**Kick-off memo: radio-controlled tracked carrier with a detachable crane**

Landscapers, monument masons and small builders move stone, machines and beams through gardens and buildings where no truck or forklift fits. They want one machine that carries the load in and then places it. We will build a radio-controlled tracked carrier of the 2,500 kg class, with a crane arm that comes off when only the carrier is needed.

**Carrier**
- Carries 2,500 kg on the level, and 500 kg up short banks of 40 degrees.
- At least 2.5 km/h.
- At most 1.05 m wide without the crane.
- Load bed no higher than 420 mm, and able to take long goods over at least 1.7 m.
- No exhaust, since it works indoors. Recharges within 12 hours from a 110 to 230 V socket.

**Crane**
- Lifts 250 kg at 3.4 m from its turning axis, in every direction.
- Hook height at least 4.5 m.
- Stands level where the ground falls 150 mm between its supports.
- Stops by itself before it overturns, and holds its load if power fails.
- Folded on the carrier: at most 1.5 m wide and 2.4 m long.

**Whole machine**
- At most 1,100 kg, for a light plant trailer.
- Works outdoors in rain and mud, with one operator walking beside it.

**Business**
- 60 machines a year, at a middle price. Buyers compare us with hiring a larger crane, so cost matters, but not above safety.
- We are a welding and machining shop for small plant. There is no money for dies or moulds, and anything cast must manage with a simple pattern.
- Fitters must be able to repair it with ordinary workshop tools and bought spares.

The designer's answer:

**Traction first, because the battery follows from it**

The hardest pull is the bank. I allow 500 kg for the carrier, so with its load (500 + 500) × 9.81 × sin 40° = 6.3 kN. The track's cords run at a radius of 115 mm, so each of two sprockets needs 361 Nm. Hydraulic track motors would share the crane's pump, but they lose more of the battery's charge than a gearbox does. I take a 1.7 kW AC motor and a 50:1 planetary reducer on each side: 255 Nm rated, 855 Nm peak. The bank is therefore a short-time duty. The 16 Nm spring brakes hold 16 × 50 = 800 Nm.

Four 6 V blocks give 24 V and 200 Ah. They lie low in the hull, where their 120 kg also serve as ballast. The hull's 8 mm sides reach up to the underside of the bed, so the load goes straight into them. Seven rollers a side carry it to the track.

**Where the column stands**

The crane gets a deck of its own, held to the bed by six M12 bolts. Its moment runs through the deck's 110 x 60 tubes to four outriggers. The bed passes on only the weight of the carrier, which hangs underneath as ballast.

A column in the middle would lift more to the rear. It still would not give 250 kg all round: at 3.4 m, with the same rear feet, the load's 250 kg × 2.84 m outweigh the machine's 1,010 kg × 0.56 m, taking its mass at the centre. The folded boom would stick out over 0.8 m ahead of the tracks. I put the column 550 mm behind the centre. The folded boom then lies over the deck and overhangs the tracks by about 0.3 m. The price is a weak rear sector.

The front beams run out diagonally. The rear beams are 980 mm long and, when stowed, reach almost across the deck, so their sockets lie one behind the other. Hydraulic legs would be quicker, but they need four more cylinders and their valves. A Tr30 x 6 screw has a lead angle of 4 degrees and holds itself. If the whole weight stood on one rear foot with a proof load of 313 kg, that is (1,010 + 313) × 9.81 = 13.0 kN, and 13.0 kN × 0.69 m over 31.6 cm³ gives about 284 MPa in the S355 beam.

**A boom that closes to a reach of 1.46 m**

I make the reach 3.76 m from the slew axis, with three extensions of 700, 800 and 800 mm stroke. Two extensions could reach 3.4 m from the same folded length with strokes of about 970 mm. Their 25 mm hollow rods would then buckle at about 30 kN, against a push of 25 kN. With 800 mm the figure is 42 kN. Three equal cylinders also share barrels, rods, pistons and glands.

The sections are S355 boxes, 5 mm thick in the extensions, with 3 mm between them for greased acetal pads. The limiter cuts at 270 kg. At that load the first extension sees about 8.4 kNm at the main boom's mouth, own weight included. Over 47.8 cm³ that is 176 MPa, half of yield, and the second extension is equally stressed. At full reach the first extension's pads press with about 55 kN together. At a friction of 0.15 that is 8 kN of drag, against 15 kN of retracting force.

One cylinder lifts the boom, 250 mm ahead of the pivot. Its worst angle is not level but about 30 degrees, where the lever has shrunk to 205 mm. There 250 kg ask 39.5 kN, and the boom's own weight about 8 kN more. A 60 mm bore at 200 bar gives 56.5 kN. One counterbalance valve on the lift cylinder and one at the boom's heel, for the three telescope cylinders, lock the oil in if a supply hose or the power fails.

For slewing, a pinion would need a reducer before it. I use a single-start worm on a 40-tooth bronze wheel, rated at 2.0 kNm, which gears down 40:1 in one step. With the machine 5 degrees out of level, the load asks 250 × 9.81 × 3.76 × sin 5° = 0.8 kNm. At an efficiency near 0.45 the worm needs 111 Nm for its full rating, and an 80 cm³ orbital motor gives 178 Nm at 140 bar before losses. The worm, at 4.8 degrees of lead, holds by itself only while friction stays above about 0.08. The motor therefore has a spring brake of 60 Nm: 2.0 kNm / 40 = 50 Nm holds the wheel's full rating without any friction. The slew's own pressure opens the brake, and in its middle position the slew spool drains both lines, so that the brake closes. The column turns in two taper roller bearings, back to back, with the wheel between them.

**Oil and signals through a turning column**

A rotary union with four oil ways and a slip ring sits in the column's hollow spigot, so nothing twists with the slew. Two hoses go to the lift valve. Two more leave the back of the column in free loops, long enough for the boom at -40 degrees. The telescope's oil runs outward through the first two cylinders' rods, in and around an inner tube, so no hose has to follow the stroke. The third rod is the same, with the ports of its eye plugged.

The limiter reads both sides of the lift piston, and the boom's angle and length. Two switches tell it the slewing sector, and a pair under each outrigger tells it that the beam is out and loaded. The stop buttons on carrier and cabinet and the carrier's radio share one loop that drops the main contactor. The crane's own radio receiver cuts the supply to the pump's relay and the valves.

**What sixty a year allows**

Plates are laser-cut and folded, tubes sawn, pins and shafts turned, and most of the structure is welded. Bores that must line up are finished after welding. The slew housing is the one casting: it is sand cast in ductile iron, with one core, drafted from a parting at the worm's axis. Motors, reducers, tracks, bearings, pump, valves and hook are bought.

The hull is built first, then drives, track frames, batteries and bed. The deck goes on with its outriggers, then the slew unit, the boom from the main section outwards, and last the power unit. The cabinet has a removable panel on each side for filter, pump and valve overrides. To take the crane off, one swaps its plug for a cap that closes the stop loop, removes the six bolts, raises the deck on its own jacks and drives the carrier out between the feet.

**Against the memo**

- 2,500 kg on the level: met for a spread load. The 4 mm bed sheet sees about 107 MPa between its ribs, and at most about 150 MPa where it overhangs the hull.
- 500 kg at 40 degrees: torque is met at 361 of 855 Nm, for short climbs only. Grip and balance are to be tested.
- Speed: met, 3.0 km/h.
- Width alone: met, 950 mm. Bed: met, 365 mm high and 1,910 mm long when drawn out.
- Recharging: 200 Ah at 25 A is 8 hours plus the tapering end. I expect it to fit within 12 hours; to be tested.
- 250 kg at 3.4 m in every direction: missed. It holds to 3.76 m within 100 degrees either side of the front. Further round, the chart falls to 165 kg drawn in and 35 kg at full reach. The column turns 166 degrees each way, so the last 28 degrees at the rear stay out of reach. Does the buyer accept turning the machine round for a load behind it? If not, the rear feet must stand further back and the slew range must grow, on a heavier deck. Whether the 1,100 − 1,010 = 90 kg left are enough for it must then be checked.
- Overturning: I estimate that the machine tips over the side at about 340 kg if it weighs 1,010 kg, and at nearer 310 kg if it weighs only the budgeted 940 kg. The limiter cuts at 270 kg. To be proved under load, over the rear as well. The usual static proof load is 1.25 × 250 = 313 kg, so every machine is weighed, and one lighter than 1,010 kg gets two steel plates on its deck that bring it up to that mass. They are bolted on ahead of the column while the deck is off the carrier, since the bed covers the windows in the deck's frame through which a spanner reaches the nuts. At 440 x 340 mm they are 30 mm thick for the 70 kg that the budgeted 940 kg lack. At the full count of 1,010 kg none are needed, so none are drawn.
- Hook height: met, 5.1 m at 75 degrees.
- Ground falling 150 mm: met. The feet surround the tracks' contact with the ground, so no foot must go down more than 150 mm, and each has 193 mm.
- Holding on power failure: missed for the telescope. The lift cylinder is locked by its own valve, and the slew by its motor's brake. Behind the telescope's shared valve, oil can pass from one cylinder to another, so partly drawn-out sections may shift. Brake and telescope are both to be tested. The second and third telescope cylinders must each get a holding valve that locks both their sides, since their oil comes through the first. Where these valves sit on the moving sections, and how the pipes reach them, has to be worked out.
- Folded: met, 1,330 mm wide over the rear feet and about 2.1 m long.
- Mass: I budget 940 kg. A full count may reach about 1,010 kg, and ballast brings a lighter machine up to that, still inside 1,100 kg. To be weighed.
- No exhaust: met, the tracks and the crane's pump run from the battery.
- Rain and mud, and repair with ordinary tools: to be tested on the first machine.
- One operator beside it: not shown yet. The model has one handset with three levers, but separate receivers for carrier and crane. How it commands both has to be worked out before release.
- Cost: not costed.

I see three more weaknesses. With the crane on, the machine tips short of 40 degrees even with the boom drawn in, so steep banks are for the bare carrier. The load limiter, in the cabinet on the deck, has a tilt sensor inside. It stops the tracks well before the tipping angle, still to be worked out, and leaves only the way back free. The telescope cylinders share one valve spool, and whichever drags least moves first. At full flow and pressure the pump delivers 2.0 kW of oil power from a 2.2 kW motor, so it will slow near its limit.

The model that follows has neither the telescope's two further holding valves nor any change for the rear sector yet. The valves, the tipping angle, the handset's command of both receivers and the buyer's answer about the rear all hold up its release.

design.py (build123d, millimetres) builds the pieces and their assembly, and ends with product, the parts list, where each made piece names the folder of its shop programs. Its other words: bodies: what moves as one, the first standing still; joins: how the copies of a body hold; joints: a tree, each at 0 in the pose drawn; stops: copies that meet at the end of a range; loops: pins that close a linkage; couples: gears, screws, belts and cables; rolls: how it runs on the floor; cables: drawn only; order: each copy with the way it comes from, and how far; show: about six seconds of the product at work; along: threaded on before the wire is fixed; carries: the load of its use; yearly: how many are made in a year; spec: the ratings, loads, sizes and flows of such a product; drives: what moves each axis; tools: tool points with their payload; tolerances: datums, sizes and fits that matter, by piece. Part 1 of 6:

FILE: design.py
"""Radio-controlled tracked carrier, 2500 kg class, with its detachable crane deck."""

import math
from collections import namedtuple

from build123d import *


SIDES = (-1, 1)  # left, right; the lamp end at -X is the front
UP = (Align.CENTER, Align.CENTER, Align.MIN)
DOWN = (Align.CENTER, Align.CENTER, Align.MAX)
PITCH = {3: 0.5, 4: 0.7, 5: 0.8, 6: 1, 8: 1.25, 10: 1.5, 12: 1.75, 16: 2, 20: 2.5}
CLEAR = {3: 3.4, 4: 4.5, 5: 5.5, 6: 6.6, 8: 9, 10: 11, 12: 13.5, 16: 17.5, 20: 22}
PORT, PORT_PITCH, PORT_STUD, PORT_DEPTH = 13.16, 1.337, 10, 13  # G1/4 oil port, ISO 1179-1
WeldNut = namedtuple("WeldNut", "hole collar flats h")
WELD_NUTS = {4: WeldNut(6, 0.65, 9, 3.5), 8: WeldNut(10.5, 0.9, 14, 6.5), 10: WeldNut(12.5, 1.15, 17, 8), 12: WeldNut(14.8, 1.4, 19, 10)}  # DIN 929; the collar centres in the sheet's hole
SLEEVE_D, SLEEVE_FLANGE = 9, (14, 1)  # steel sleeve under an M6 screw in plastic

# Tracks: rubber track 180 x 72 x 37
TRACK_Y, TRACK_W, TRACK_PITCH, TRACK_LINKS = 385, 180, 72, 37
SPROCKET_TEETH, SPROCKET_TIP, SPROCKET_PCD, SPROCKET_PILOT = 10, 120, 72, 50
CORD_R = SPROCKET_TEETH * TRACK_PITCH / (2 * math.pi)  # the track keeps its pitch at the steel cords, inside the carcass
WHEEL_X, WHEEL_Z, WHEEL_R = (TRACK_LINKS - SPROCKET_TEETH) * TRACK_PITCH / 4, 146, 108
TREAD_H, TREAD_GROOVE, GUIDE_LUG_H = 22, 16, 15
TRACK_WINDOW = (38, 24)
ROLLER_XS = [120 * k for k in range(-3, 4)]
ROLLER_D, ROLLER_L, ROLLER_WAIST, ROLLER_TYRE = 66, 132, 32, 32
ROLLER_Z = WHEEL_Z - WHEEL_R + ROLLER_D / 2
BALL_BEARING = (25, 52, 15)  # 6205
RING_FIT, CUP_FIT, CONE_FIT = 0.015, 0.04, 0.02  # outer rings, taper cups, and the cones of shafts that turn under their load are pressed
SPACER_D, SPACER_L, END_PLAY, AXLE_STUB = 32, 8.7, 0.3, 20
ROLLER_SHIM = (10.5, 30, 1)  # takes up what the welded frame leaves
DISC_T, IDLER_HUB_D, IDLER_HUB_L = 20, 72, 100

# Hull
HULL_X, HULL_Y, HULL_Z, HULL_TOP = 610, 272, 80, 300
HULL_T, HULL_SIDE_T, HULL_BEND = 5, 8, 30
HULL_OUT, FLOOR = HULL_Y + HULL_SIDE_T, HULL_Z + HULL_T
LAMP_Y, LAMP_Z, LAMP_SCREWS = 243, 175, 84
UPPER_ROW, LOWER_ROW, PANEL_PLAY = 205, 148, 0.3
PANEL_PARTS = {"stop": (95, UPPER_ROW, 22), "crane": (-172, 190, 42), "isolator": (150, UPPER_ROW, 24), "inlet": (-110, UPPER_ROW, 24), "aerial": (200, UPPER_ROW, 24),
               "auxiliary": (-90, LOWER_ROW, 24), "alarm": (175, LOWER_ROW, 24), "charger fuse": (84, LOWER_ROW, 24), "control fuse": (122, LOWER_ROW, 24),
               "cap": (-137, LOWER_ROW, 24)}  # y, z, thread
FAN, FAN_Z, FAN_SCREWS, GRILLE_SLOT, GRILLE_PITCH = (120, 25), 178, [(y, z) for y in (-52.5, 52.5) for z in (-52.5, 52.5)], 6, 11
VENT, VENT_Z, VENT_PITCH = (160, 10), 336, 240
WELD_BOSS, EARTH_AT = (12, 10), (-125, 255)
BATTERY = (306, 169, 220)  # 6 V 200 Ah block
BAY_X, BAY_L, BATTERY_GAP, POLE_X, POLE_Y = -82, 620, 4, 115, 35
BAY_FRONT, BAY_REAR = BAY_X - BAY_L / 2 - HULL_T, BAY_X + BAY_L / 2 + HULL_T
BATTERY_PAD, POLE_H = (600, 50, 3), 20
BULKHEAD_TOP, BULKHEAD_LIP, STRAP_SCREW_X = FLOOR + BATTERY[2] + 2.5, 42, BAY_L / 2 + 32
LOOM_Y, LOOM_Z, LOOM_HOLE, LOOM_BORE = 225, 215, 56, 46
HEAT_PLATE, HEAT_PLATE_Z = (384, 196, 8), 190
HEAT_SCREWS = [(y, z) for y in (-36, 36) for z in (-88, 88)]
INVERTER, INVERTER_Y = (140, 170, 66), 120
INVERTER_SCREWS = [(y, z) for y in (-61, 61) for z in (-76, 76)]
SWITCHGEAR_AT, SWITCHGEAR_SCREWS = [(0, 52), (0, 0), (0, -52)], [(-34, 0), (34, 0)]  # contactor, main fuse, crane fuse
BOARD, BOARD_Y, BOARD_Z, STANDOFF_H = (120, 90, 1.6), -75, 215, 10
BOARD_SCREWS = [(x, y) for x in (-55, 55) for y in (-40, 40)]
BOARD_PLUGS = {"supply": (-34, 1), "radio": (-2, 1), "drives": (32, 1), "stop": (-32, -1), "front": (2, -1), "rear": (32, -1)}  # along the upper or lower edge
BOARD_COVER, BOARD_COVER_SCREWS = (134, 100, 46), [(-79, 0), (79, 0)]
RECEIVER_Y, RECEIVER_Z, RECEIVER_SCREWS = 110, 235, [(-52, 0), (52, 0)]
CHARGER_X, CHARGER_SCREWS = -520, [(0, -118), (0, 118)]

# Track frames
FRAME_IN_T, FRAME_T, FRAME_OUT_Y, FRAME_TOP_Z, FRAME_TOP_L = 10, 6, 460, 210, 660
FRAME_IN_Y = HULL_OUT + FRAME_IN_T
FRAME_BOLTS = [(x, z) for x in (-340, -200, -110, 110, 200, 350) for z in (108, 186)]
FRAME_WEB_X, FRAME_WEB_H, FRAME_WEB_T = 250, 92, 20
FRAME_WINDOWS, FRAME_WINDOW_H = [(-306, -264), (-236, -15), (15, 225), (275, 485)], 84  # a spanner reaches the tension nuts through the first two
IDLER_SLOT, IDLER_SLOT_X = (70, 25.4), -WHEEL_X + 8
GUIDE_W, GUIDE_SCREWS, GUIDE_SLEEVE_L = 22, [(x, 0) for x in (-220, 0, 220)], 28
FORK_L, FORK_H, FORK_T, FORK_BACK_T, FORK_PLAY, TENSION_ROD_L = 135, 50, 8, 25, 1, 170
FORK_IN, FORK_OUT = TRACK_Y - FRAME_IN_Y - FORK_PLAY - FORK_T, FRAME_OUT_Y - TRACK_Y - FORK_PLAY - FORK_T  # the legs slide on the frame's plates, which take the idler's side load
COVER_T, COVER_X, COVER_CORNER_X, COVER_Z, COVER_TOP, COVER_NOSE, COVER_LIP = 3, 572, 508, 52, 224, 38, 16
COVER_Y = FRAME_OUT_Y + FRAME_T + COVER_T
COVER_SCREWS = [(-525, WHEEL_Z), (525, WHEEL_Z)]
REFLECTOR, REFLECTOR_X = (18, 48, 3), 552

# Track drive, measured outward from the hull's side
TAPER_30208, TAPER_30206, TAPER_32008 = (40, 80, 19.75, 16), (30, 62, 17.25, 14), (40, 68, 19, 14.5)
AXLE_FLANGE_D, AXLE_FLANGE_T, AXLE_BODY_D, AXLE_PILOT_D, AXLE_L, AXLE_PCD = 124, 12, 92, 90, 76, 107
AXLE_SEATS, AXLE_SEAL = (24, 42), (60, 80, 8)
SHAFT_FLANGE_D, SHAFT_FLANGE_T, SHAFT_HEX, SHAFT_END = 92, 14, 32, -44
SPROCKET_AT = TRACK_Y - DISC_T / 2 - HULL_OUT
DRIVE_D, REDUCER_L, MOTOR_L, BRAKE_L, DRIVE_RATIO = 120, 80, 124, 42, 50
DRIVE_FLATS = 106  # the drives stand 8 over the floor, clear of the 4 mm fillet between tub and side
MOTOR_PCD, BRAKE_D, BRAKE_PCD = 104, 110, 100

# Bed
BED_X, BED_Y, BED_Z, BED_T, BED_DEPTH = 580, 470, 365, 4, 55
BED_UNDER = BED_Z - BED_T
BED_NOTCH, BED_NOTCH_PITCH = (68, 24), 160
BED_TUBE, BED_TUBE_Y = 50, 315
BED_RIB_XS = (-545, -150, 150, 545)
SKIRT_T, SKIRT_Y, SKIRT_FOOT_Y, SKIRT_Z, SKIRT_LIP_X = 5, 365, 280, 240, 535
SKIRT_SHIM = (2 * HULL_Y - 4, 36, 2)  # takes up what the welded bed leaves; 1 or 3 thick where it must
SKIRT_X, SKIRT_TOP, SKIRT_BOLT_Z = HULL_X + SKIRT_SHIM[2], BED_UNDER - BED_TUBE, 270
SKIRT_BOLTS = [(y, SKIRT_BOLT_Z) for y in (-250, -88, 88, 250)]
EXTENSION_TRAVEL, EXTENSION_TUBE, EXTENSION_L, EXTENSION_SCREW_X = 325, 40, 560, 560

# Crane deck
DECK_FRONT, DECK_REAR, DECK_Y, DECK_FRAME_T, DECK_T, WEB_T = -645, 625, 490, 6, 5, 5
SOCKET = (60, 110, 4)
SOCKET_LOW = BED_Z + DECK_FRAME_T
BEAM_Z, DECK_Z = SOCKET_LOW + SOCKET[1] / 2, SOCKET_LOW + SOCKET[1] + DECK_T
DECK_CORNER = SOCKET[0] / math.sqrt(2)
MOUTH_X, MOUTH_Y = DECK_FRONT + DECK_CORNER / 2, DECK_Y - DECK_CORNER / 2
REAR_SOCKET_X = {-1: 595, 1: 520}
STUB_Y, STUB_L = 197, 200
CROSS_TUBE_X, SPINE_X = 435, -168
WELD_SLOT, WELD_SLOT_YS = (80, 16), (60, 265, 375)
SIDE_WEB_Y, FRONT_WEB_X, CORNER_RIB_Y = 425, -548, 392
REAR_PIN_IN, FRONT_PIN_IN, STUB_PIN_IN, LOCK_PIN_D = 35, 120, 45, 16
PIN_HOLE, BEAM_HOLE = LOCK_PIN_D + 0.5, 18.5  # a beam's holes leave room for its sag in the socket
PIN_BOSS, PIN_THREAD, PIN_BODY_L, PIN_DRAW = (36, 15), 24, 44, 16
DECK_BOLTS = [(x, side * 446) for side in SIDES for x in (-330, 175, 345)]
BEAM_SWITCH_XS, BEAM_SWITCH_D, BEAM_SWITCH_EAR, BEAM_SWITCH_BODY = (-30, 20), 14, 2.5, (18, 5)  # from the tail of a beam that is fully out
BEAM_SWITCH_SCREWS, BEAM_SWITCH_WINDOW, BEAM_SWITCH_POCKET = [(0, -14), (0, 14)], BEAM_SWITCH_D + 0.5, (22, 44)
DUCT_W, DUCT_TURN = 18, 47  # the switches' cables lie in slots of the frame, and turn aside this far behind the tail
CABLE_CLIP, CLIP_WALL, CLIP_OFFSET = (10, 12, 5.6), 1, 16  # under each tube, a clip holds them in the slot's middle, clear of its cut edges

# Outriggers
BEAM = (50, 100, 5)
FRONT_OUT, FRONT_IN, FRONT_TRAVEL = 455, 240, 385
REAR_OUT, REAR_IN, REAR_TRAVEL, REAR_MOUTH_IN = 655, 325, 595, 4
DIAGONAL_L, REAR_SOCKET_L = FRONT_IN + FRONT_TRAVEL, REAR_IN + REAR_TRAVEL - REAR_MOUTH_IN
DUCT_Y, BEAM_VENT, BEAM_VENT_X = DECK_Y - REAR_IN - DUCT_TURN, 12, 455  # the vent is too small for the lock pin
JACK, JACK_WALL, JACK_LEG, LEG_WALL = 70, 3, 60, 4  # stock hollow sections, with room between them for seam, bow and paint
JACK_LOW, JACK_TOP, JACK_CAP_T, FOOT_D, FOOT_T, LEG_TOP = 170, 685, 10, 160, 8, 483
JACK_SCREW, JACK_LEAD, JACK_SCREW_LOW, JACK_JOURNAL = 30, 6, 250, 20  # Tr30 x 6
JACK_NUT_L, JACK_NUT_FLANGE, JACK_NUT_SCREW, THRUST_H = 40, 6, 20, 10
JACK_CAP_H, JACK_PIN_Z, JACK_CAP_GAP = 50, 12, 0.8
JACK_COLLAR_Z = JACK_TOP - JACK_CAP_T - THRUST_H

# Slew unit
SLEW_X = 550
PEDESTAL, PEDESTAL_XS, PEDESTAL_Y, PEDESTAL_BLOCK_L, BASE_BOLT_Y = (50, 30), (435, 600), 160, 115, 138
BASE_T, BASE_X = 20, (-150, 112)
BASE_Z = DECK_Z + PEDESTAL[1]
HOUSING_Z, HOUSING_H, HOUSING_X, HOUSING_Y, HOUSING_PAD_Y = BASE_Z + BASE_T, 108, (-148, 100), 110, 113
HOUSING_BOLTS = [(x, y) for x in (-48, 70) for y in (-92, 92)]
SLEW_COVER_T, SLEW_COVER_BEVEL, SLEW_REGISTER, SLEW_REGISTER_H, WHEEL_ROOM = 28, 14, 182, 8, 176
WORM_MODULE, WORM_D, WORM_L, WORM_WHEEL_TEETH, WORM_WHEEL_W, WORM_WHEEL_RIM, WORM_PLAY = 4, 48, 76, 40, 40, 170, 0.3
WORM_ANGLE = math.degrees(math.asin(WORM_MODULE / WORM_D))
WORM_LEAD = math.pi * WORM_MODULE / math.cos(math.radians(WORM_ANGLE))
WORM_WHEEL_D = WORM_LEAD * WORM_WHEEL_TEETH / math.pi
WORM_X, WORM_Z, WORM_SHOULDER, WORM_NOSE = -(WORM_WHEEL_D + WORM_D) / 2, 62, 84, 124
TAPER_32015, TAPER_32018 = (75, 115, 25, 19), (90, 140, 32, 24)  # the column's bearings, back to back
LOWER_JOURNAL, UPPER_JOURNAL, SLIDING_CONE = TAPER_32015[0], TAPER_32018[0], 0.02  # the cones slide, so that the nut can set them
LOWER_SEAT, UPPER_SEAT, LOWER_SHOULDER, UPPER_SHOULDER = TAPER_32015[1] - CUP_FIT, TAPER_32018[1] - CUP_FIT, 105, 126
HOUSING_FLOOR, FLOOR_CORNER, COVER_BOSS, UPPER_CUP_DEPTH = 27, 3, (168, 24), 17
LOWER_CONE_END, UPPER_CONE_END = TAPER_32015[3] - TAPER_32015[2], HOUSING_H - UPPER_CUP_DEPTH + TAPER_32018[2]
SECTOR, SECTOR_CAM_R, SECTOR_CAM_T, SECTOR_CAM_DROP = 100, 80, 12, 10  # degrees from the front in which the full load is allowed
SECTOR_CAM_Z = WORM_Z - WORM_WHEEL_W / 2 - SECTOR_CAM_T
SECTOR_SWITCH_X, SECTOR_SWITCH_Y, SECTOR_SWITCH_Z, SECTOR_SWITCH_L = 79.2, 21, 34, 45
SWITCH_SEAT_X, SWITCH_SEAT_D, SWITCH_NUT_H = 97, 21, 4  # a spot face for each switch's lock nut
SLEW_NIPPLE_Z, SEALING_RING_T = 12, 0.3
COLLAR_SHIM, CAM_SHIM = (UPPER_JOURNAL, 110, 1), (LOWER_JOURNAL, 95, 1)  # one centres the wheel on the worm, the other takes up the play at the circlip
SLEW_SEAL, SLEW_HEX, HEX_PLAY, KEY_PLAY, WORM_SHIM = (110, 140, 12), 76, 0.2, 0.1, (50, 61.8, 1)
STOP_PIN, STOP_PIN_HEAD, STOP_PIN_R, FOOT_NOSE = (20, 50), (24, 4), 133, 22
REGISTER_PLAY, LEAD_IN = 0.1, 0.8
WORM_CAP_W, WORM_CAP_CORNER, WORM_CAP_T, WORM_CAP_PCD, WORM_CAP_RECESS = 80, 12, 8, 76, 52  # square, so that its screws stand 1.6 diameters from the edge
MOTOR_PLATE, MOTOR_PLATE_SCREWS = (130, 94, 22), [(x, y) for x in (-33, 33) for y in (-38, 38)]
SAE_A_PILOT, SAE_A_BOLTS = 82.55, [(-53.2, 0), (53.2, 0)]  # SAE A two-bolt flange
SPIGOT_BORE, SPIGOT_END, SPIGOT_NUT_H = 40, -22, 13
UNION, UNION_FLANGE, UNION_SCREWS = (48, 80), (72, 4), [(0, -30), (0, 30)]  # rotary union in the spigot's lower end
UNION_HEAD, UNION_DROP, UNION_PORT = (36, 2 * (PEDESTAL_Y - PEDESTAL_BLOCK_L) - 1, 17), 8, 9  # its stem's head is held against turning between the pedestal's blocks
EYE_BOLTS = [(92, side * 146) for side in SIDES]

# Column, measured from the slew axis and the top of its foot plate
COLUMN, COLUMN_X, COLUMN_FOOT_T, COLUMN_CHEEK_T = (100, 60, 6), 70, 20, 10
COLUMN_Z = HOUSING_Z + HOUSING_H + SLEW_COVER_T + 3 + COLUMN_FOOT_T
PIVOT_Z, PIVOT_PIN, COLUMN_HEAD_R, COLUMN_HEAD_NECK = 1580, 35, 42, 55
COLUMN_L = PIVOT_Z - COLUMN_HEAD_NECK - COLUMN_Z
LIFT_FOOT, LIFT_PIN, LIFT_ARM = (-60, 32), 30, 250
PIVOT_BUSH_L, LIFT_BUSH_L, BOSS_WALL, BOSS_IN = 20, 25, 7.5, 10
KEEPER, PIN_FLAT, KEEPER_PLAY = (10, 26, 5), 1.5, 0.2  # a welded bar lies against a flat of the pin's head
HOSE_HOLE, HOSE_BORE, HOSE_IN, HOSE_OUT = 32, 25, 150, 745
COLUMN_DRAIN, COLUMN_DRAIN_X = 8, 100  # rain that follows the hoses into the column leaves through its foot

# Boom, measured along it from the pivot; its axis lies BOOM_AXIS above the pivot
BOOM_ANGLE, BOOM_LOW, BOOM_HIGH, BOOM_AXIS = 41, -40, 75, 122
BOOM_W, BOOM_H, BOOM_T, BOOM_HEEL, BOOM_MOUTH = 93, 124, 6, -47, 1053
Section = namedtuple("Section", "w h wall length mouth stroke")
MAIN = Section(BOOM_W, BOOM_H, BOOM_T, BOOM_MOUTH - BOOM_HEEL, BOOM_MOUTH, 0)
EXTENSIONS = (Section(75, 106, 5, 1285, 1938, 700), Section(59, 90, 5, 1350, 2893, 800), Section(43, 74, 5, 1280, 3823, 800))  # 3 mm for pads all round each
SECTION_BEND, COLLAR_T, COLLAR_RIM, RAM_BOSS = 7.5, 25, 16, 36
PAD_L, PAD_T, WIDE_PAD, NARROW_PAD = 70, 2.6, 50, 34  # the pads are milled to suit the welded sections
PAD_LIP, PAD_SCREW, PAD_PEG, PAD_PEG_X, PEG_FIT = (6, 21), 13, (16, 4.5), 40, 0.08
NIPPLE_BACK, NIPPLE_Z, BOOM_NIPPLE_Z = 37, 25, 30  # grease for the slides goes in behind each collar
RAM_Y, RAM_Z, SIDE_RAM_Y = 30, 112, -92
TIE, TIE_XS, PIPE_D = (7.6, 1.5), (1450, 2500), 6
STEADY_PIN, STEADY_SLOT = (20, 92), 26
LUG_T, LUG_R, LUG_REACH, LUG_GAP, RAM_PIN = 8, 22, 36, 27, 20
HOOK_PIN_AT, HOOK_CHEEK_T = (3, -85), 6
BOOM_SENSOR, BOOM_SENSOR_FLANGE, BOOM_SENSOR_SCREWS, HEEL_DRAIN = (52, 60, 75), (86, 66, 4), [(-36, 0), (36, 0)], 13  # in the heel; its wire runs inside the boom to the tip
VALVE, HEEL_VALVE_AT, VALVE_SCREWS, VALVE_PAD_T = (76, 44, 30), (15, 143), [(-24, 0), (24, 0)], 12

# Cylinders, measured from the front face of the head
Ram = namedtuple("Ram", "bore tube head rod thread stud pitch neck stud_l grip barrel base")
TELE = Ram(bore=40, tube=50, head=56, rod=25, thread=45, stud=18, pitch=1.5, neck=15, stud_l=22, grip=COLLAR_T, barrel=841, base=30)
LIFT = Ram(bore=60, tube=70, head=76, rod=35, thread=66, stud=20, pitch=2.5, neck=16.4, stud_l=26, grip=0, barrel=451, base=30)
HEAD_L, HEAD_SOCKET, HEAD_PORT, HEAD_THREAD, GLAND_FLANGE, GLAND_L = 70, 6, 53, 20, 10, 42
PISTON_L, PISTON_STOP, BASE_PORT, ROD_PORT, GLAND_PORT = 45, 60, 15, 4, 6
NECK_L, NECK_R, GUIDE_RING, GUIDE_RING_Z = 4, 1.5, (9.5, 1.5), 30
SPOT_D, SPOT_DEPTH, PORT_BOSS_D, PORT_BOSS_H, ELBOW_NIPPLE = 21, 2.5, 20, 14, (20, 0, 10)  # a port has a spot face, and on a head a boss that is welded to it
PIPE_OFFSET = TELE.tube / 2 - SPOT_DEPTH + ELBOW_NIPPLE[2]
SEAL_LEAD = (1, 3)  # the 18 degree lead-in that a seal goes over, after ISO 5597
OIL_TUBE_LEAD = (0.5, 1.5)  # the oil tube's tapered nose enters the O-ring in the piston, after ISO 3601-2
ROD_EYE, ROD_EYE_L, ROD_EYE_PORTS, ROD_BORE, OIL_TUBE, OIL_TUBE_BORE = (44, 26), 70, (26, 52), 14, 8, 6
TELE_BASE_NECK, TELE_PIN_TO_PISTON = 28, 979
LIFT_EYE, LIFT_EYE_NECK, LIFT_PIN_TO_PISTON, LIFT_VALVE_Z = (56, 59), 34, 575, 165

# Power unit
ARM, ARM_Y, ARM_X = 50, 200, (485, 1040)
TRAY_X, TRAY_Y, TRAY_T = (765, 1055), 225, 10
TANK, TANK_AT, TANK_T, TANK_FLOOR_T, TANK_LID_T = (260, 300, 151), (910, -40), 3, 4, 8
TANK_Z = DECK_Z + ARM + TRAY_T
LID_Z = TANK_Z + TANK_FLOOR_T + TANK[2] + TANK_LID_T
TANK_BOLTS = [(x, y) for x in (-110, 110) for y in (-168, 168)]
CABINET, CABINET_Y, CABINET_T, CABINET_FOOT, CABINET_SLOPE = (216, 206, 365), 40, 2, 26, (80, 72)
CABINET_SCREWS = [(x, CABINET_Y + y) for x in (-121, 121) for y in (-80, 80)]
HATCH, HATCH_Z, HAND_PIPE_AT, LIMITER_AT = (210, 268), 156, (-42, 16), (-32, 270)
HATCH_SCREWS = [(x * (HATCH[0] / 2 - 9), HATCH_Z + z * (HATCH[1] / 2 - 9)) for x in SIDES for z in SIDES]
PUMP_AT, PUMP_SCREWS = (42, 5), [(x, y) for x in (-50, 50) for y in (-50, 50)]
BANK_AT, BANK_SCREWS = (-62, CABINET_Y), [(0, -82), (0, 82)]
FILTER_AT, FILLER_AT, HAND_PUMP_AT, HAND_PUMP_SCREWS = (50, 103), (-85, -112), (30, -112), [(-32, 0), (32, 0)]
CRANE_RECEIVER_AT, CRANE_STOP_AT, CABINET_WINDOW_Z = (15, 278), (80, 230), 125
LEAD_AT, LEAD_TURN = (45, 170), 72  # beside the pump; the lead's cores turn up and back to its terminals
HANDSET, SHELF_Z, SHELF_PLAY, SHELF_LIP, SHELF_END = (205, 70, 125), 128, 3, 30, 20


# Sketches and features that many pieces share

def outline(*corners):
    """A polygon; a corner (x, y, r) is rounded."""
    with BuildSketch() as shape:
        Polygon(*[corner[:2] for corner in corners], align=None)
        for x, y, r in (corner for corner in corners if len(corner) == 3):
            fillet(shape.vertices().sort_by_distance((x, y, 0))[0], r)
    return shape.sketch


def mirrored(*half):
    """The corners of a shape that is symmetric about x = 0, from those of its right half."""
    return [*half, *[(-corner[0], *corner[1:]) for corner in reversed(half)]]


def folded(line, t, r):
    """Section of a sheet t thick that lies left of the line, with inside radius r at the bends."""
    ways = [(Vector(b) - Vector(a)).normalized() for a, b in zip(line, line[1:])]
    face, back = [], []
    for point, come, go in zip(line, [ways[0], *ways], [*ways, ways[-1]]):
        shift = Vector(-come.Y - go.Y, come.X + go.X) * (t / (1 + come.dot(go)))
        turn = come.cross(go).Z
        radii = [(), ()] if abs(turn) < 1e-6 else [(r + t,), (r,)] if turn > 0 else [(r,), (r + t,)]
        face.append((*point, *radii[0]))
        back.append((point[0] + shift.X, point[1] + shift.Y, *radii[1]))
    return outline(*face, *reversed(back))


def box_section(w, h, wall):
    """Hollow section with outside corners of twice the wall."""
    with BuildSketch() as section:
        RectangleRounded(w, h, 2 * wall)
        RectangleRounded(w - 2 * wall, h - 2 * wall, wall, mode=Mode.SUBTRACT)
    return section.sketch


def half_section(*corners):
    """The (radius, z) outline of a round piece; a corner (r, z, c) is chamfered."""
    points = []
    for before, corner, after in zip([corners[-1], *corners], corners, [*corners[1:], corners[0]]):
        here = Vector(corner[:2])
        points += [here + (Vector(other[:2]) - here).normalized() * corner[2] for other in (before, after)] if len(corner) == 3 else [here]
    return Plane.XZ * outline(*[(p.X, p.Y) for p in points])


def eye_section(r, neck, foot):
    """A round eye on a neck that runs to x = neck and is foot wide there."""
    tangent = math.atan2(foot / 2, neck) + math.acos(r / math.hypot(neck, foot / 2))
    x, y = r * math.cos(tangent), r * math.sin(tangent)
    with BuildSketch() as shape:
        with BuildLine():
            Polyline((x, -y), (neck, -foot / 2), (neck, foot / 2), (x, y))
            ThreePointArc((x, y), (-r, 0), (x, -y))
        make_face()
    return shape.sketch


def circle_of(d, count, start=0):
    return [(d / 2 * math.cos(math.radians(start + 360 * k / count)), d / 2 * math.sin(math.radians(start + 360 * k / count))) for k in range(count)]


AXLE_SCREWS = [(x, y) for x, y in circle_of(AXLE_PCD, 10, 18) if abs(x) > 1]  # none at the reducer's flats


def moved(points, x, y):
    return [(x + u, y + v) for u, v in points]


def cut_outs(points, d):
    """Round holes in the sketch that is being drawn."""
    with Locations(*points):
        Circle(d / 2, mode=Mode.SUBTRACT)


def drill(face, points, d, depth, point=None):
    """Holes into the face; a blind one may end in the drill's point of this angle."""
    with Locations(*[face.location * Pos(*p) for p in points]):
        Cylinder(d / 2, depth, align=DOWN, mode=Mode.SUBTRACT)
        if point:
            with Locations(Pos(0, 0, -depth)):
                Cone(0, d / 2, d / 2 / math.tan(math.radians(point / 2)), align=DOWN, mode=Mode.SUBTRACT)


def lead_in(face, d):
    """Chamfers the mouth of the bore at the face's origin."""
    with Locations(face):
        Cone(d / 2, d / 2 + LEAD_IN, LEAD_IN, align=DOWN, mode=Mode.SUBTRACT)


def tap(face, points, m, depth, pitch=None):
    """Blind tapped holes; the core drill goes three pitches deeper."""
    pitch = pitch or PITCH[m]
    drill(face, points, m, depth)
    drill(face, points, m - pitch, depth + 3 * pitch, point=140)


def face_at(origin, normal, x=None):
    return Plane(origin, x_dir=x or ((0, 1, 0) if abs(Vector(normal).X) > 0.9 else (1, 0, 0)), z_dir=normal)


X, Y, Z = Vector(1, 0, 0), Vector(0, 1, 0), Vector(0, 0, 1)


# Carrier: hull

def make_hull_tub():
    with BuildPart() as tub:
        line = [(-HULL_X, HULL_TOP), (-HULL_X, HULL_Z), (HULL_X, HULL_Z), (HULL_X, HULL_TOP)]
        extrude(Plane.XZ * folded(line, HULL_T, HULL_BEND), amount=HULL_Y, both=True)
        ends = face_at((HULL_X, 0, 0), X)
        lamps = [(side * LAMP_Y, LAMP_Z) for side in SIDES]
        drill(ends, SKIRT_BOLTS, WELD_NUTS[10].hole, 2 * HULL_X)
        drill(ends, lamps, 10, 2 * HULL_X)
        drill(ends, [(y, z + end * LAMP_SCREWS / 2) for y, z in lamps for end in SIDES], 4, 2 * HULL_X)
        for y, z, d in PANEL_PARTS.values():
            drill(ends, [(y, z)], d + PANEL_PLAY, HULL_T)
        drill(ends, [EARTH_AT], CLEAR[6], HULL_T)
        drill(ends, moved(FAN_SCREWS, 0, FAN_Z), CLEAR[4], HULL_T)
        with BuildSketch(ends):
            for z in (GRILLE_PITCH * k for k in range(-4, 5)):
                with Locations((0, FAN_Z + z)):
                    SlotOverall(round(2 * math.sqrt((FAN[0] / 2 - 5) ** 2 - z ** 2)), GRILLE_SLOT)
        extrude(amount=-HULL_T, mode=Mode.SUBTRACT)
        drill(Plane.XY.offset(FLOOR), moved(CHARGER_SCREWS, CHARGER_X, 0), CLEAR[6], HULL_T)
        drill(Plane.XY.offset(FLOOR), [(-430, 0), (380, 0)], 10, HULL_T)  # drains
    return tub.part


def make_hull_side():
    with BuildPart() as side:
        with BuildSketch():
            notch, low = SKIRT_LIP_X - 2, SKIRT_TOP - 2 * SKIRT_T - 1
            add(outline(*mirrored((HULL_X, HULL_Z, HULL_BEND + HULL_T), (HULL_X, low), (notch, low, 3), (notch, BED_UNDER))))
            cut_outs([(WHEEL_X, WHEEL_Z)], AXLE_PILOT_D + 0.4)
            cut_outs(moved(AXLE_SCREWS, WHEEL_X, WHEEL_Z), CLEAR[8])
            cut_outs(FRAME_BOLTS, CLEAR[10])
            with Locations((0, VENT_Z)), GridLocations(VENT_PITCH, 0, 4, 1):
                SlotOverall(*VENT, mode=Mode.SUBTRACT)  # for the fan's air and the batteries' gas
        extrude(amount=HULL_SIDE_T)
    return side.part


def make_bulkhead():
    """Front and rear wall of the battery bay."""
    with BuildPart() as wall:
        line = [(0, FLOOR), (0, BULKHEAD_TOP - HULL_T), (BULKHEAD_LIP - HULL_T, BULKHEAD_TOP - HULL_T)]
        extrude(Plane.XZ * folded(line, HULL_T, HULL_T), amount=HULL_Y, both=True)
        face = face_at((0, 0, 0), X)
        drill(face, [(side * LOOM_Y, LOOM_Z) for side in SIDES], LOOM_HOLE, HULL_T)
        drill(face, moved(HEAT_SCREWS, 0, HEAT_PLATE_Z), CLEAR[6], HULL_T)
        drill(face, moved(BOARD_SCREWS, -BOARD_Y, BOARD_Z), 3, HULL_T)
        drill(face, moved(BOARD_COVER_SCREWS, -BOARD_Y, BOARD_Z) + moved(RECEIVER_SCREWS, -RECEIVER_Y, RECEIVER_Z), 4, HULL_T)
        drill(Plane.XY.offset(BULKHEAD_TOP), [(STRAP_SCREW_X - BAY_L / 2 - HULL_T, 0)], WELD_NUTS[8].hole, HULL_T)
    return wall.part


def make_battery_rail():
    with BuildPart() as rail:
        Box(BAY_L - 60, HULL_T, 25, align=UP)
    return rail.part


def make_battery_strap():
    with BuildPart() as strap:
        with BuildSketch():
            RectangleRounded(2 * STRAP_SCREW_X + 30, 60, 8)
            cut_outs([(-STRAP_SCREW_X, 0), (STRAP_SCREW_X, 0)], CLEAR[8])
        extrude(amount=HULL_T)
    return strap.part


def make_heat_plate():
    with BuildPart() as plate:
        with BuildSketch():
            RectangleRounded(*HEAT_PLATE[:2], 6)
            cut_outs(HEAT_SCREWS, CLEAR[6])
            for side in SIDES:
                cut_outs(moved(INVERTER_SCREWS, side * INVERTER_Y, 0), 6)
            for unit in SWITCHGEAR_AT:
                cut_outs(moved(SWITCHGEAR_SCREWS, *unit), 6)
        extrude(amount=HEAT_PLATE[2])
    return plate.part


def make_controller_board():
    with BuildPart() as board:
        with BuildSketch():
            RectangleRounded(*BOARD[:2], 3)
            cut_outs(BOARD_SCREWS, 3.2)
        extrude(amount=BOARD[2])
    return board.part


def make_board_cover():
    w, length, h = BOARD_COVER
    with BuildPart() as cover:
        line = [(-w / 2 - 21, 0), (-w / 2, 0), (-w / 2, h), (w / 2, h), (w / 2, 0), (w / 2 + 21, 0)]
        extrude(Plane.XZ * folded(line, 1.5, 2), amount=length / 2, both=True)
        drill(Plane.XY.offset(1.5), BOARD_COVER_SCREWS, CLEAR[4], 1.5)
    return cover.part


# Carrier: track frames and running gear

def frame_holes():
    cut_outs([(x, ROLLER_Z) for x in ROLLER_XS], CLEAR[10])
    with Locations((IDLER_SLOT_X, WHEEL_Z)):
        SlotOverall(*IDLER_SLOT, mode=Mode.SUBTRACT)


def make_frame_inner_plate():
    with BuildPart() as plate:
        with BuildSketch():
            low, high = COVER_Z - 2, FRAME_TOP_Z + 6
            add(outline((-400, low, 20), (400, low, 10), (400, high, 10), (-400, high, 20), (-535, WHEEL_Z + 40, 15), (-535, WHEEL_Z - 40, 15)))
            frame_holes()
            cut_outs(FRAME_BOLTS, 10)
            with Locations((0, WHEEL_Z + 4)):
                RectangleRounded(170, 80, 15, mode=Mode.SUBTRACT)
        extrude(amount=FRAME_IN_T)
    return plate.part


def make_frame_outer_plate():
    with BuildPart() as plate:
        with BuildSketch():
            low, high = COVER_Z, FRAME_TOP_Z + 6
            add(outline(*mirrored((400, low, 20), (545, WHEEL_Z - 35, 15), (545, WHEEL_Z + 35, 15), (400, high, 20))))
            frame_holes()
            cut_outs(COVER_SCREWS, 6)
            for front, rear in FRAME_WINDOWS:
                with Locations(((front + rear) / 2, WHEEL_Z)):
                    RectangleRounded(rear - front, FRAME_WINDOW_H, 6, mode=Mode.SUBTRACT)
        extrude(amount=FRAME_T)
    return plate.part


def make_frame_top_plate():
    with BuildPart() as plate:
        with BuildSketch():
            with Locations((0, (FRAME_IN_Y + FRAME_OUT_Y) / 2 - TRACK_Y)):
                Rectangle(FRAME_TOP_L, FRAME_OUT_Y - FRAME_IN_Y)
            cut_outs(GUIDE_SCREWS, 6)
        extrude(amount=FRAME_T)
    return plate.part


def make_frame_web():
    with BuildPart() as web:
        with BuildSketch():
            top = FRAME_TOP_Z - FRAME_T - WHEEL_Z
            with Locations(((FRAME_IN_Y + FRAME_OUT_Y) / 2 - TRACK_Y, top - FRAME_WEB_H / 2)):
                Rectangle(FRAME_OUT_Y - FRAME_IN_Y, FRAME_WEB_H)
            cut_outs([(0, 0)], CLEAR[16])
        extrude(amount=FRAME_WEB_T)
    return web.part


def make_side_cover():
    with BuildPart() as cover:
        line = [(COVER_Y, COVER_Z), (COVER_Y, COVER_TOP), (COVER_Y - COVER_LIP, COVER_TOP + COVER_LIP)]
        extrude(Plane.YZ * Pos(-COVER_Y, 0) * folded(line, COVER_T, COVER_T), amount=COVER_X, both=True)
        shape = mirrored((COVER_CORNER_X, COVER_Z, 20), (COVER_X, WHEEL_Z - COVER_NOSE, 20), (COVER_X, WHEEL_Z + COVER_NOSE, 20),
                         (COVER_CORNER_X, COVER_TOP - 6), (COVER_CORNER_X, COVER_TOP + 40))
        extrude(Plane.XZ * outline(*shape), amount=40, both=True, mode=Mode.INTERSECT)
        face = face_at((0, -COVER_T, 0), -Y)
        drill(face, [(x, ROLLER_Z) for x in ROLLER_XS], 19, COVER_T)  # over the heads of the roller screws
        drill(face, COVER_SCREWS, CLEAR[6], COVER_T)
    return cover.part


def make_track_guide():
    h = WHEEL_Z + WHEEL_R - FRAME_TOP_Z - 0.5
    with BuildPart() as guide:
        extrude(Plane.XZ * outline(*mirrored((FRAME_TOP_L / 2, 0), (FRAME_TOP_L / 2, h - 12), (FRAME_TOP_L / 2 - 40, h))), amount=GUIDE_W / 2, both=True)
        drill(Plane.XY.offset(h), GUIDE_SCREWS, SLEEVE_D + 0.1, h)
        drill(Plane.XY.offset(h), GUIDE_SCREWS, SLEEVE_FLANGE[0] + 1, h - GUIDE_SLEEVE_L)
    return guide.part


def bearing_bores(length, bore):
    """The inside of a hub with a 6205 in each end, from +Z to -Z."""
    seat, depth = (BALL_BEARING[1] - RING_FIT) / 2, BALL_BEARING[2]
    half = [(seat, length / 2, 0.5), (seat, length / 2 - depth), (23, length / 2 - depth), (23, length / 2 - depth - 2), (bore / 2, length / 2 - depth - 2)]
    return half + [(c[0], -c[1], *c[2:]) for c in reversed(half)]


def make_roller():
    r, end, inner = ROLLER_D / 2, ROLLER_L / 2, ROLLER_L / 2 - ROLLER_TYRE
    with BuildPart() as roller:
        revolve(half_section((r, -end, 1.5), (r, -inner), (ROLLER_WAIST / 2, -inner), (ROLLER_WAIST / 2, inner), (r, inner), (r, end, 1.5), *bearing_bores(ROLLER_L, 25.5)))
    return roller.part


def make_roller_axle():
    low, high = FRAME_IN_Y + ROLLER_SHIM[2] - TRACK_Y, FRAME_OUT_Y - TRACK_Y
    r = BALL_BEARING[0] / 2
    with BuildPart() as axle:
        revolve(half_section((0, low), (SPACER_D / 2, low, 1), (SPACER_D / 2, -ROLLER_L / 2), (r, -ROLLER_L / 2), (r, high - SPACER_L, 0.5),
                             (AXLE_STUB / 2, high - SPACER_L), (AXLE_STUB / 2, high - END_PLAY, 0.5), (0, high - END_PLAY)))
        tap(Plane.XY.offset(high - END_PLAY), [(0, 0)], 10, 20)
        tap(face_at((0, 0, low), -Z), [(0, 0)], 10, 20)
    return axle.part


def spacer(bore, length):
    with BuildPart() as ring:
        revolve(half_section((bore / 2, 0), (SPACER_D / 2, 0), (SPACER_D / 2, length, 0.5), (bore / 2, length, 0.5)))
    return ring.part


def make_roller_spacer():
    """Clamped on the axle's stub, so that the bearings keep their end play."""
    return spacer(AXLE_STUB + 0.1, SPACER_L)


def make_bearing_spacer():
    return spacer(BALL_BEARING[0] + 0.3, FORK_OUT - IDLER_HUB_L / 2 - END_PLAY)


def make_long_bearing_spacer():
    return spacer(BALL_BEARING[0] + 0.3, FORK_IN - IDLER_HUB_L / 2 - END_PLAY)


def make_idler_disc():
    with BuildPart() as disc:
        with BuildSketch():
            Circle(WHEEL_R)
            cut_outs([(0, 0)], IDLER_HUB_D + 0.2)
            cut_outs(circle_of(144, 6), 36)
        extrude(amount=DISC_T)
    return disc.part


def make_idler_hub():
    with BuildPart() as hub:
        revolve(half_section((IDLER_HUB_D / 2, -IDLER_HUB_L / 2, 1.5), (IDLER_HUB_D / 2, IDLER_HUB_L / 2, 1.5), *bearing_bores(IDLER_HUB_L, 36)))
    return hub.part


def make_distance_tube():
    with BuildPart() as tube:
        Cylinder(SPACER_D / 2, IDLER_HUB_L - 2 * BALL_BEARING[2])
        Cylinder(SPACER_D / 2 - 3, IDLER_HUB_L, mode=Mode.SUBTRACT)
    return tube.part


def make_idler_axle():
    r, length = BALL_BEARING[0] / 2, FRAME_OUT_Y + FRAME_T - HULL_OUT - 0.6
    with BuildPart() as axle:
        revolve(half_section((0, 0), (r, 0, 1), (r, length, 1), (0, length)))
    return axle.part


def make_fork_leg():
    with BuildPart() as leg:
        with BuildSketch():
            add(eye_section(FORK_H / 2, FORK_L + FORK_BACK_T + 6, FORK_H))
            cut_outs([(0, 0)], BALL_BEARING[0] + 0.3)
        extrude(amount=FORK_T)
    return leg.part


def make_fork_back():
    with BuildPart() as back:
        with BuildSketch():
            with Locations(((FORK_OUT - FORK_IN) / 2, 0)):
                Rectangle(FORK_IN + FORK_OUT, FORK_H)
            cut_outs([(0, 0)], CLEAR[16])
        extrude(amount=FORK_BACK_T)
    return back.part


def make_axle_housing():
    seat, (inner, outer) = (TAPER_30208[1] - CUP_FIT) / 2, AXLE_SEATS
    with BuildPart() as housing:
        revolve(half_section((seat, -HULL_SIDE_T, 0.5), (AXLE_PILOT_D / 2, -HULL_SIDE_T, 1), (AXLE_PILOT_D / 2, 0), (AXLE_FLANGE_D / 2, 0),
                             (AXLE_FLANGE_D / 2, AXLE_FLANGE_T, 1), (AXLE_BODY_D / 2, AXLE_FLANGE_T), (AXLE_BODY_D / 2, AXLE_L, 1), (seat, AXLE_L, 1),
                             (seat, outer), (seat - 5, outer), (seat - 5, inner), (seat, inner)))
        drill(Plane.XY.offset(AXLE_FLANGE_T), AXLE_SCREWS, CLEAR[8], AXLE_FLANGE_T)
    return housing.part


CONE_IN, CONE_OUT = AXLE_SEATS[0] - TAPER_30208[2], AXLE_SEATS[1] + TAPER_30208[2]
SHAFT_HEX_END, THREAD_RELIEF = -HULL_SIDE_T, 3


def make_sprocket_shaft():
    r, seat, back = TAPER_30208[0] / 2, (TAPER_30208[0] + CONE_FIT) / 2, SPROCKET_AT - SHAFT_FLANGE_T
    with BuildPart() as shaft:
        revolve(half_section((0, SHAFT_END), (18, SHAFT_END, 1), (18, SHAFT_HEX_END), (r, SHAFT_HEX_END, 1), (r, CONE_IN), (r - 1.2, CONE_IN), (r - 1.2, CONE_IN + THREAD_RELIEF),
                             (seat, CONE_IN + THREAD_RELIEF, 0.5), (seat, CONE_OUT), (AXLE_SEAL[0] / 2, CONE_OUT, 2),
                             (AXLE_SEAL[0] / 2, back), (SHAFT_FLANGE_D / 2, back, 1), (SHAFT_FLANGE_D / 2, SPROCKET_AT), (SPROCKET_PILOT / 2 - 0.02, SPROCKET_AT),
                             (SPROCKET_PILOT / 2 - 0.02, SPROCKET_AT + 12, 1), (0, SPROCKET_AT + 12)))
        with BuildSketch(Plane.XY.offset(SHAFT_END)):
            Circle(r)
            RegularPolygon(SHAFT_HEX / 2, 6, major_radius=False, mode=Mode.SUBTRACT)
        extrude(amount=SHAFT_HEX_END - SHAFT_END, mode=Mode.SUBTRACT)
        drill(Plane.XY.offset(SPROCKET_AT), circle_of(SPROCKET_PCD, 8), 10, SHAFT_FLANGE_T)
    return shaft.part


def make_sprocket():
    tooth = outline((WHEEL_R - 4, -16), (SPROCKET_TIP, -8, 5), (SPROCKET_TIP, 8, 5), (WHEEL_R - 4, 16))
    with BuildPart() as sprocket:
        with BuildSketch() as shape:
            Circle(WHEEL_R)
            with PolarLocations(0, SPROCKET_TEETH):
                add(tooth)
            fillet(shape.vertices().filter_by(lambda v: abs(math.hypot(v.X, v.Y) - WHEEL_R) < 0.01), 4)
            cut_outs([(0, 0)], SPROCKET_PILOT)
            cut_outs(circle_of(SPROCKET_PCD, 8), CLEAR[10])
            cut_outs(circle_of(150, SPROCKET_TEETH // 2), 36)
        extrude(amount=DISC_T)
    return sprocket.part


def track_place(link):
    """Where a link lies on the track's inner face, counted from the sprocket's rear; Z points outward."""
    lap, run = divmod(link * TRACK_PITCH, TRACK_LINKS * TRACK_PITCH / 2)
    quarter = math.pi * CORD_R / 2
    straight = min(max(run - quarter, 0), 2 * WHEEL_X)
    return Rot(0, 180 * lap, 0) * Pos(WHEEL_X - straight, 0, 0) * Rot(0, 90 - math.degrees((run - straight) / CORD_R), 0) * Pos(0, 0, WHEEL_R)


def make_track():
    carcass, edge = WHEEL_Z - TREAD_H - WHEEL_R, TRACK_W / 2
    with BuildPart() as tread:
        with BuildSketch(Plane.XY.offset(carcass - 4)):
            Polygon((-24, TREAD_GROOVE / 2), (24, TREAD_GROOVE / 2), (20, edge - 0.5), (-20, edge - 0.5), align=None)
        with BuildSketch(Plane.XY.offset(carcass + TREAD_H)):
            Polygon((-17, TREAD_GROOVE / 2 + 5), (17, TREAD_GROOVE / 2 + 5), (12, edge - 4), (-12, edge - 4), align=None)
        loft()
    with BuildPart() as lug:
        extrude(Plane.XZ * outline((-13, 2), (-7, -GUIDE_LUG_H), (7, -GUIDE_LUG_H), (13, 2)), amount=8, both=True)
    with BuildPart() as track:
        with BuildSketch(Plane.XZ):
            SlotCenterToCenter(2 * WHEEL_X, 2 * (WHEEL_R + carcass))
            SlotCenterToCenter(2 * WHEEL_X, 2 * WHEEL_R, mode=Mode.SUBTRACT)
        extrude(amount=edge, both=True)
        links = range(TRACK_LINKS)
        with Locations(*[track_place(k + 0.25) for k in links], *[track_place(k + 0.75) * Rot(0, 0, 180) for k in links]):
            add(tread.part)
        with Locations(*[track_place(k + 0.5) * Pos(0, side * 22, 0) for k in links for side in SIDES]):
            add(lug.part)
        with Locations(*[track_place(k) * Pos(0, 0, -5) for k in links]):
            Box(*TRACK_WINDOW, carcass + 3, align=UP, mode=Mode.SUBTRACT)
        with BuildSketch(Plane.XZ):
            SlotCenterToCenter(2 * WHEEL_X, 2 * WHEEL_Z)
        extrude(amount=edge, both=True, mode=Mode.INTERSECT)
    return track.part


# Carrier: bed

def make_bed_plate():
    with BuildPart() as bed:
        line = [(BED_Y, -BED_DEPTH), (BED_Y, 0), (-BED_Y, 0), (-BED_Y, -BED_DEPTH)]
        extrude(Plane.YZ * folded(line, BED_T, BED_T), amount=BED_X, both=True)
        with BuildSketch(Plane.XZ):
            with Locations((0, -BED_DEPTH)), GridLocations(BED_NOTCH_PITCH, 0, 7, 1):
                RectangleRounded(BED_NOTCH[0], 2 * BED_NOTCH[1], 8)
        extrude(amount=BED_Y, both=True, mode=Mode.SUBTRACT)
        drill(Plane.XY, DECK_BOLTS, WELD_NUTS[12].hole, BED_T)
    return bed.part

def make_bed_tube():
    with BuildPart() as tube:
        extrude(Plane.YZ * box_section(BED_TUBE, BED_TUBE, 4), amount=BED_X, both=True)
        drill(Plane.XY, [(-EXTENSION_SCREW_X, 0), (EXTENSION_SCREW_X, 0)], CLEAR[10], BED_TUBE)
    return tube.part


def make_bed_rib():
    with BuildPart() as rib:
        with BuildSketch():
            Rectangle(2 * HULL_Y - 2, BED_TUBE)
            with Locations((0, -BED_TUBE / 2)):
                RectangleRounded(80, 12, 3, mode=Mode.SUBTRACT)  # over the battery strap
        extrude(amount=SKIRT_T)
    return rib.part


def make_bed_skirt():
    with BuildPart() as skirt:
        out = SKIRT_X + SKIRT_T
        extrude(Plane.XZ * Pos(-SKIRT_X, 0) * folded([(out, SKIRT_Z), (out, SKIRT_TOP), (SKIRT_LIP_X, SKIRT_TOP)], SKIRT_T, SKIRT_T), amount=SKIRT_Y, both=True)
        shape = mirrored((SKIRT_FOOT_Y, SKIRT_Z, 15), (SKIRT_Y, SKIRT_TOP - 26, 10), (SKIRT_Y, SKIRT_TOP))
        extrude(Plane.YZ * outline(*shape), amount=100, both=True, mode=Mode.INTERSECT)
        drill(face_at((SKIRT_T, 0, 0), X), SKIRT_BOLTS, CLEAR[10], SKIRT_T)
        drill(Plane.XY.offset(SKIRT_TOP), [(EXTENSION_SCREW_X - SKIRT_X, side * BED_TUBE_Y) for side in SIDES], WELD_NUTS[10].hole, SKIRT_T)
    return skirt.part


def make_skirt_shim():
    with BuildPart() as shim:
        with BuildSketch():
            with Locations((0, SKIRT_BOLT_Z)):
                RectangleRounded(*SKIRT_SHIM[:2], 10)
            cut_outs(SKIRT_BOLTS, CLEAR[12])
        extrude(amount=SKIRT_SHIM[2])
    return shim.part


def make_bed_extension_bar():
    with BuildPart() as bar:
        extrude(Plane.XZ * box_section(BED_TUBE, BED_TUBE, 3), amount=BED_Y, both=True)
    return bar.part


def make_bed_extension_tube():
    with BuildPart() as tube:
        extrude(Plane.YZ * box_section(EXTENSION_TUBE, EXTENSION_TUBE, 3), amount=EXTENSION_L)
        with BuildSketch(Plane.XY):
            with Locations((BED_X - EXTENSION_SCREW_X + EXTENSION_TRAVEL / 2 - 1, 0)):
                SlotOverall(EXTENSION_TRAVEL + 12.4, 12)  # for the stop screw
        extrude(amount=EXTENSION_TUBE, mode=Mode.SUBTRACT)
    return tube.part


# Crane deck

DIAGONAL_WALL = MOUTH_X + MOUTH_Y - DECK_CORNER  # x + |y| along the front wall of a diagonal socket
SIDE_WEB_X = (DIAGONAL_WALL + 2 * DECK_CORNER - SIDE_WEB_Y + WEB_T, REAR_SOCKET_X[1] - SOCKET[0] / 2)
INWARD = [Vector(1, -side, 0).normalized() for side in SIDES] + [-side * Y for side in SIDES]  # the four outriggers, front first
MOUTHS = [Vector(MOUTH_X, side * MOUTH_Y, 0) for side in SIDES] + [Vector(REAR_SOCKET_X[side], side * DECK_Y, 0) for side in SIDES]
TAILS = [face_at(mouth_ + way * depth, Z, way).location for mouth_, way, depth in zip(MOUTHS, INWARD, (FRONT_IN, FRONT_IN, REAR_IN, REAR_IN))]


def deck_outline():
    half = [(DECK_REAR, DECK_Y, 4), (DECK_FRONT + DECK_CORNER, DECK_Y), (DECK_FRONT, DECK_Y - DECK_CORNER)]
    return outline(*half, *[(c[0], -c[1], *c[2:]) for c in reversed(half)])


def make_deck_top():
    with BuildPart() as top:
        extrude(deck_outline(), amount=DECK_T)
    return top.part


def make_deck_frame():
    with BuildPart() as frame:
        with BuildSketch():
            add(deck_outline())
            for side in SIDES:  # windows that the welder works through
                window = [(-135, 45, 20), (390, 45, 20), (390, 402, 20), (-492, 402, 12)]
                add(outline(*[(x, side * y, r) for x, y, r in window]), mode=Mode.SUBTRACT)
            add(outline((-520, -150, 20), (-380, -150, 20), (-230, 0, 20), (-380, 150, 20), (-520, 150, 20)), mode=Mode.SUBTRACT)
            with Locations(*[(x, side * y) for x in (CROSS_TUBE_X, *REAR_SOCKET_X.values()) for y in WELD_SLOT_YS for side in SIDES]):
                SlotOverall(*WELD_SLOT, rotation=90, mode=Mode.SUBTRACT)  # slot welds on the three tubes under the crane, which stand too close for a torch
            cut_outs(DECK_BOLTS, CLEAR[12])
            with Locations(*[tail * Pos(x, 0) for tail in TAILS for x in BEAM_SWITCH_XS]):
                RectangleRounded(*BEAM_SWITCH_POCKET, 5, mode=Mode.SUBTRACT)
            with Locations(*[tail * Pos(BEAM_SWITCH_XS[0], 0) for tail in TAILS]):
                Rectangle(DUCT_TURN - BEAM_SWITCH_XS[0] + DUCT_W / 2, DUCT_W, align=(Align.MIN, Align.CENTER), mode=Mode.SUBTRACT)
            for side, tail in zip(SIDES, TAILS):
                with Locations(tail * Pos(DUCT_TURN, side * SOCKET[0] / 2)):
                    Rectangle(DUCT_W, SOCKET[0], mode=Mode.SUBTRACT)
                with Locations((0, side * DUCT_Y)):
                    Rectangle(DECK_REAR + 1, DUCT_W, align=(Align.MIN, Align.CENTER), mode=Mode.SUBTRACT)
        extrude(amount=DECK_FRAME_T)
    return frame.part


def socket(length, pin=None, tail=None):
    """A length of the deck's 110 x 60 tube from its mouth along +X, with the hole for a pin, and the seats of two switches where the beam's tail lies."""
    with BuildPart() as tube:
        extrude(Plane.YZ * box_section(*SOCKET), amount=length)
        if pin:
            drill(face_at((pin, -SOCKET[0] / 2, 0), -Y), [(0, 0)], PIN_HOLE, SOCKET[0])
        for x in BEAM_SWITCH_XS if tail else ():
            under = face_at((tail + x, 0, -SOCKET[1] / 2), -Z)
            drill(under, [(0, 0)], BEAM_SWITCH_WINDOW, SOCKET[2])
            drill(under, BEAM_SWITCH_SCREWS, 4, SOCKET[2])
    return tube.part


def make_rear_socket():
    return socket(REAR_SOCKET_L, REAR_PIN_IN - REAR_MOUTH_IN, REAR_IN - REAR_MOUTH_IN)


def make_diagonal_socket():
    return socket(DIAGONAL_L, FRONT_PIN_IN, FRONT_IN)


def make_stowage_socket():
    return socket(STUB_L, STUB_PIN_IN)


def make_cross_tube():
    return socket(2 * (SIDE_WEB_Y - WEB_T))


def make_spine_tube():
    return socket(CROSS_TUBE_X - SOCKET[0] / 2 - SPINE_X)


def web(length):
    with BuildPart() as plate:
        Box(length, SOCKET[1], WEB_T, align=(Align.MIN, Align.CENTER, Align.MIN))
    return plate.part


def make_side_web():
    return web(round(SIDE_WEB_X[1] - SIDE_WEB_X[0] - 0.6))


def make_beam_stop():
    return web(SOCKET[0] - 2 * SOCKET[2])


def make_middle_web():
    return web(2 * STUB_Y - SOCKET[0])


def make_front_web():
    return web(math.floor(DIAGONAL_WALL - FRONT_WEB_X - WEB_T - STUB_Y - SOCKET[0] / 2))


def make_corner_rib():
    return web(math.floor(DIAGONAL_WALL - CORNER_RIB_Y - WEB_T - DECK_FRONT))
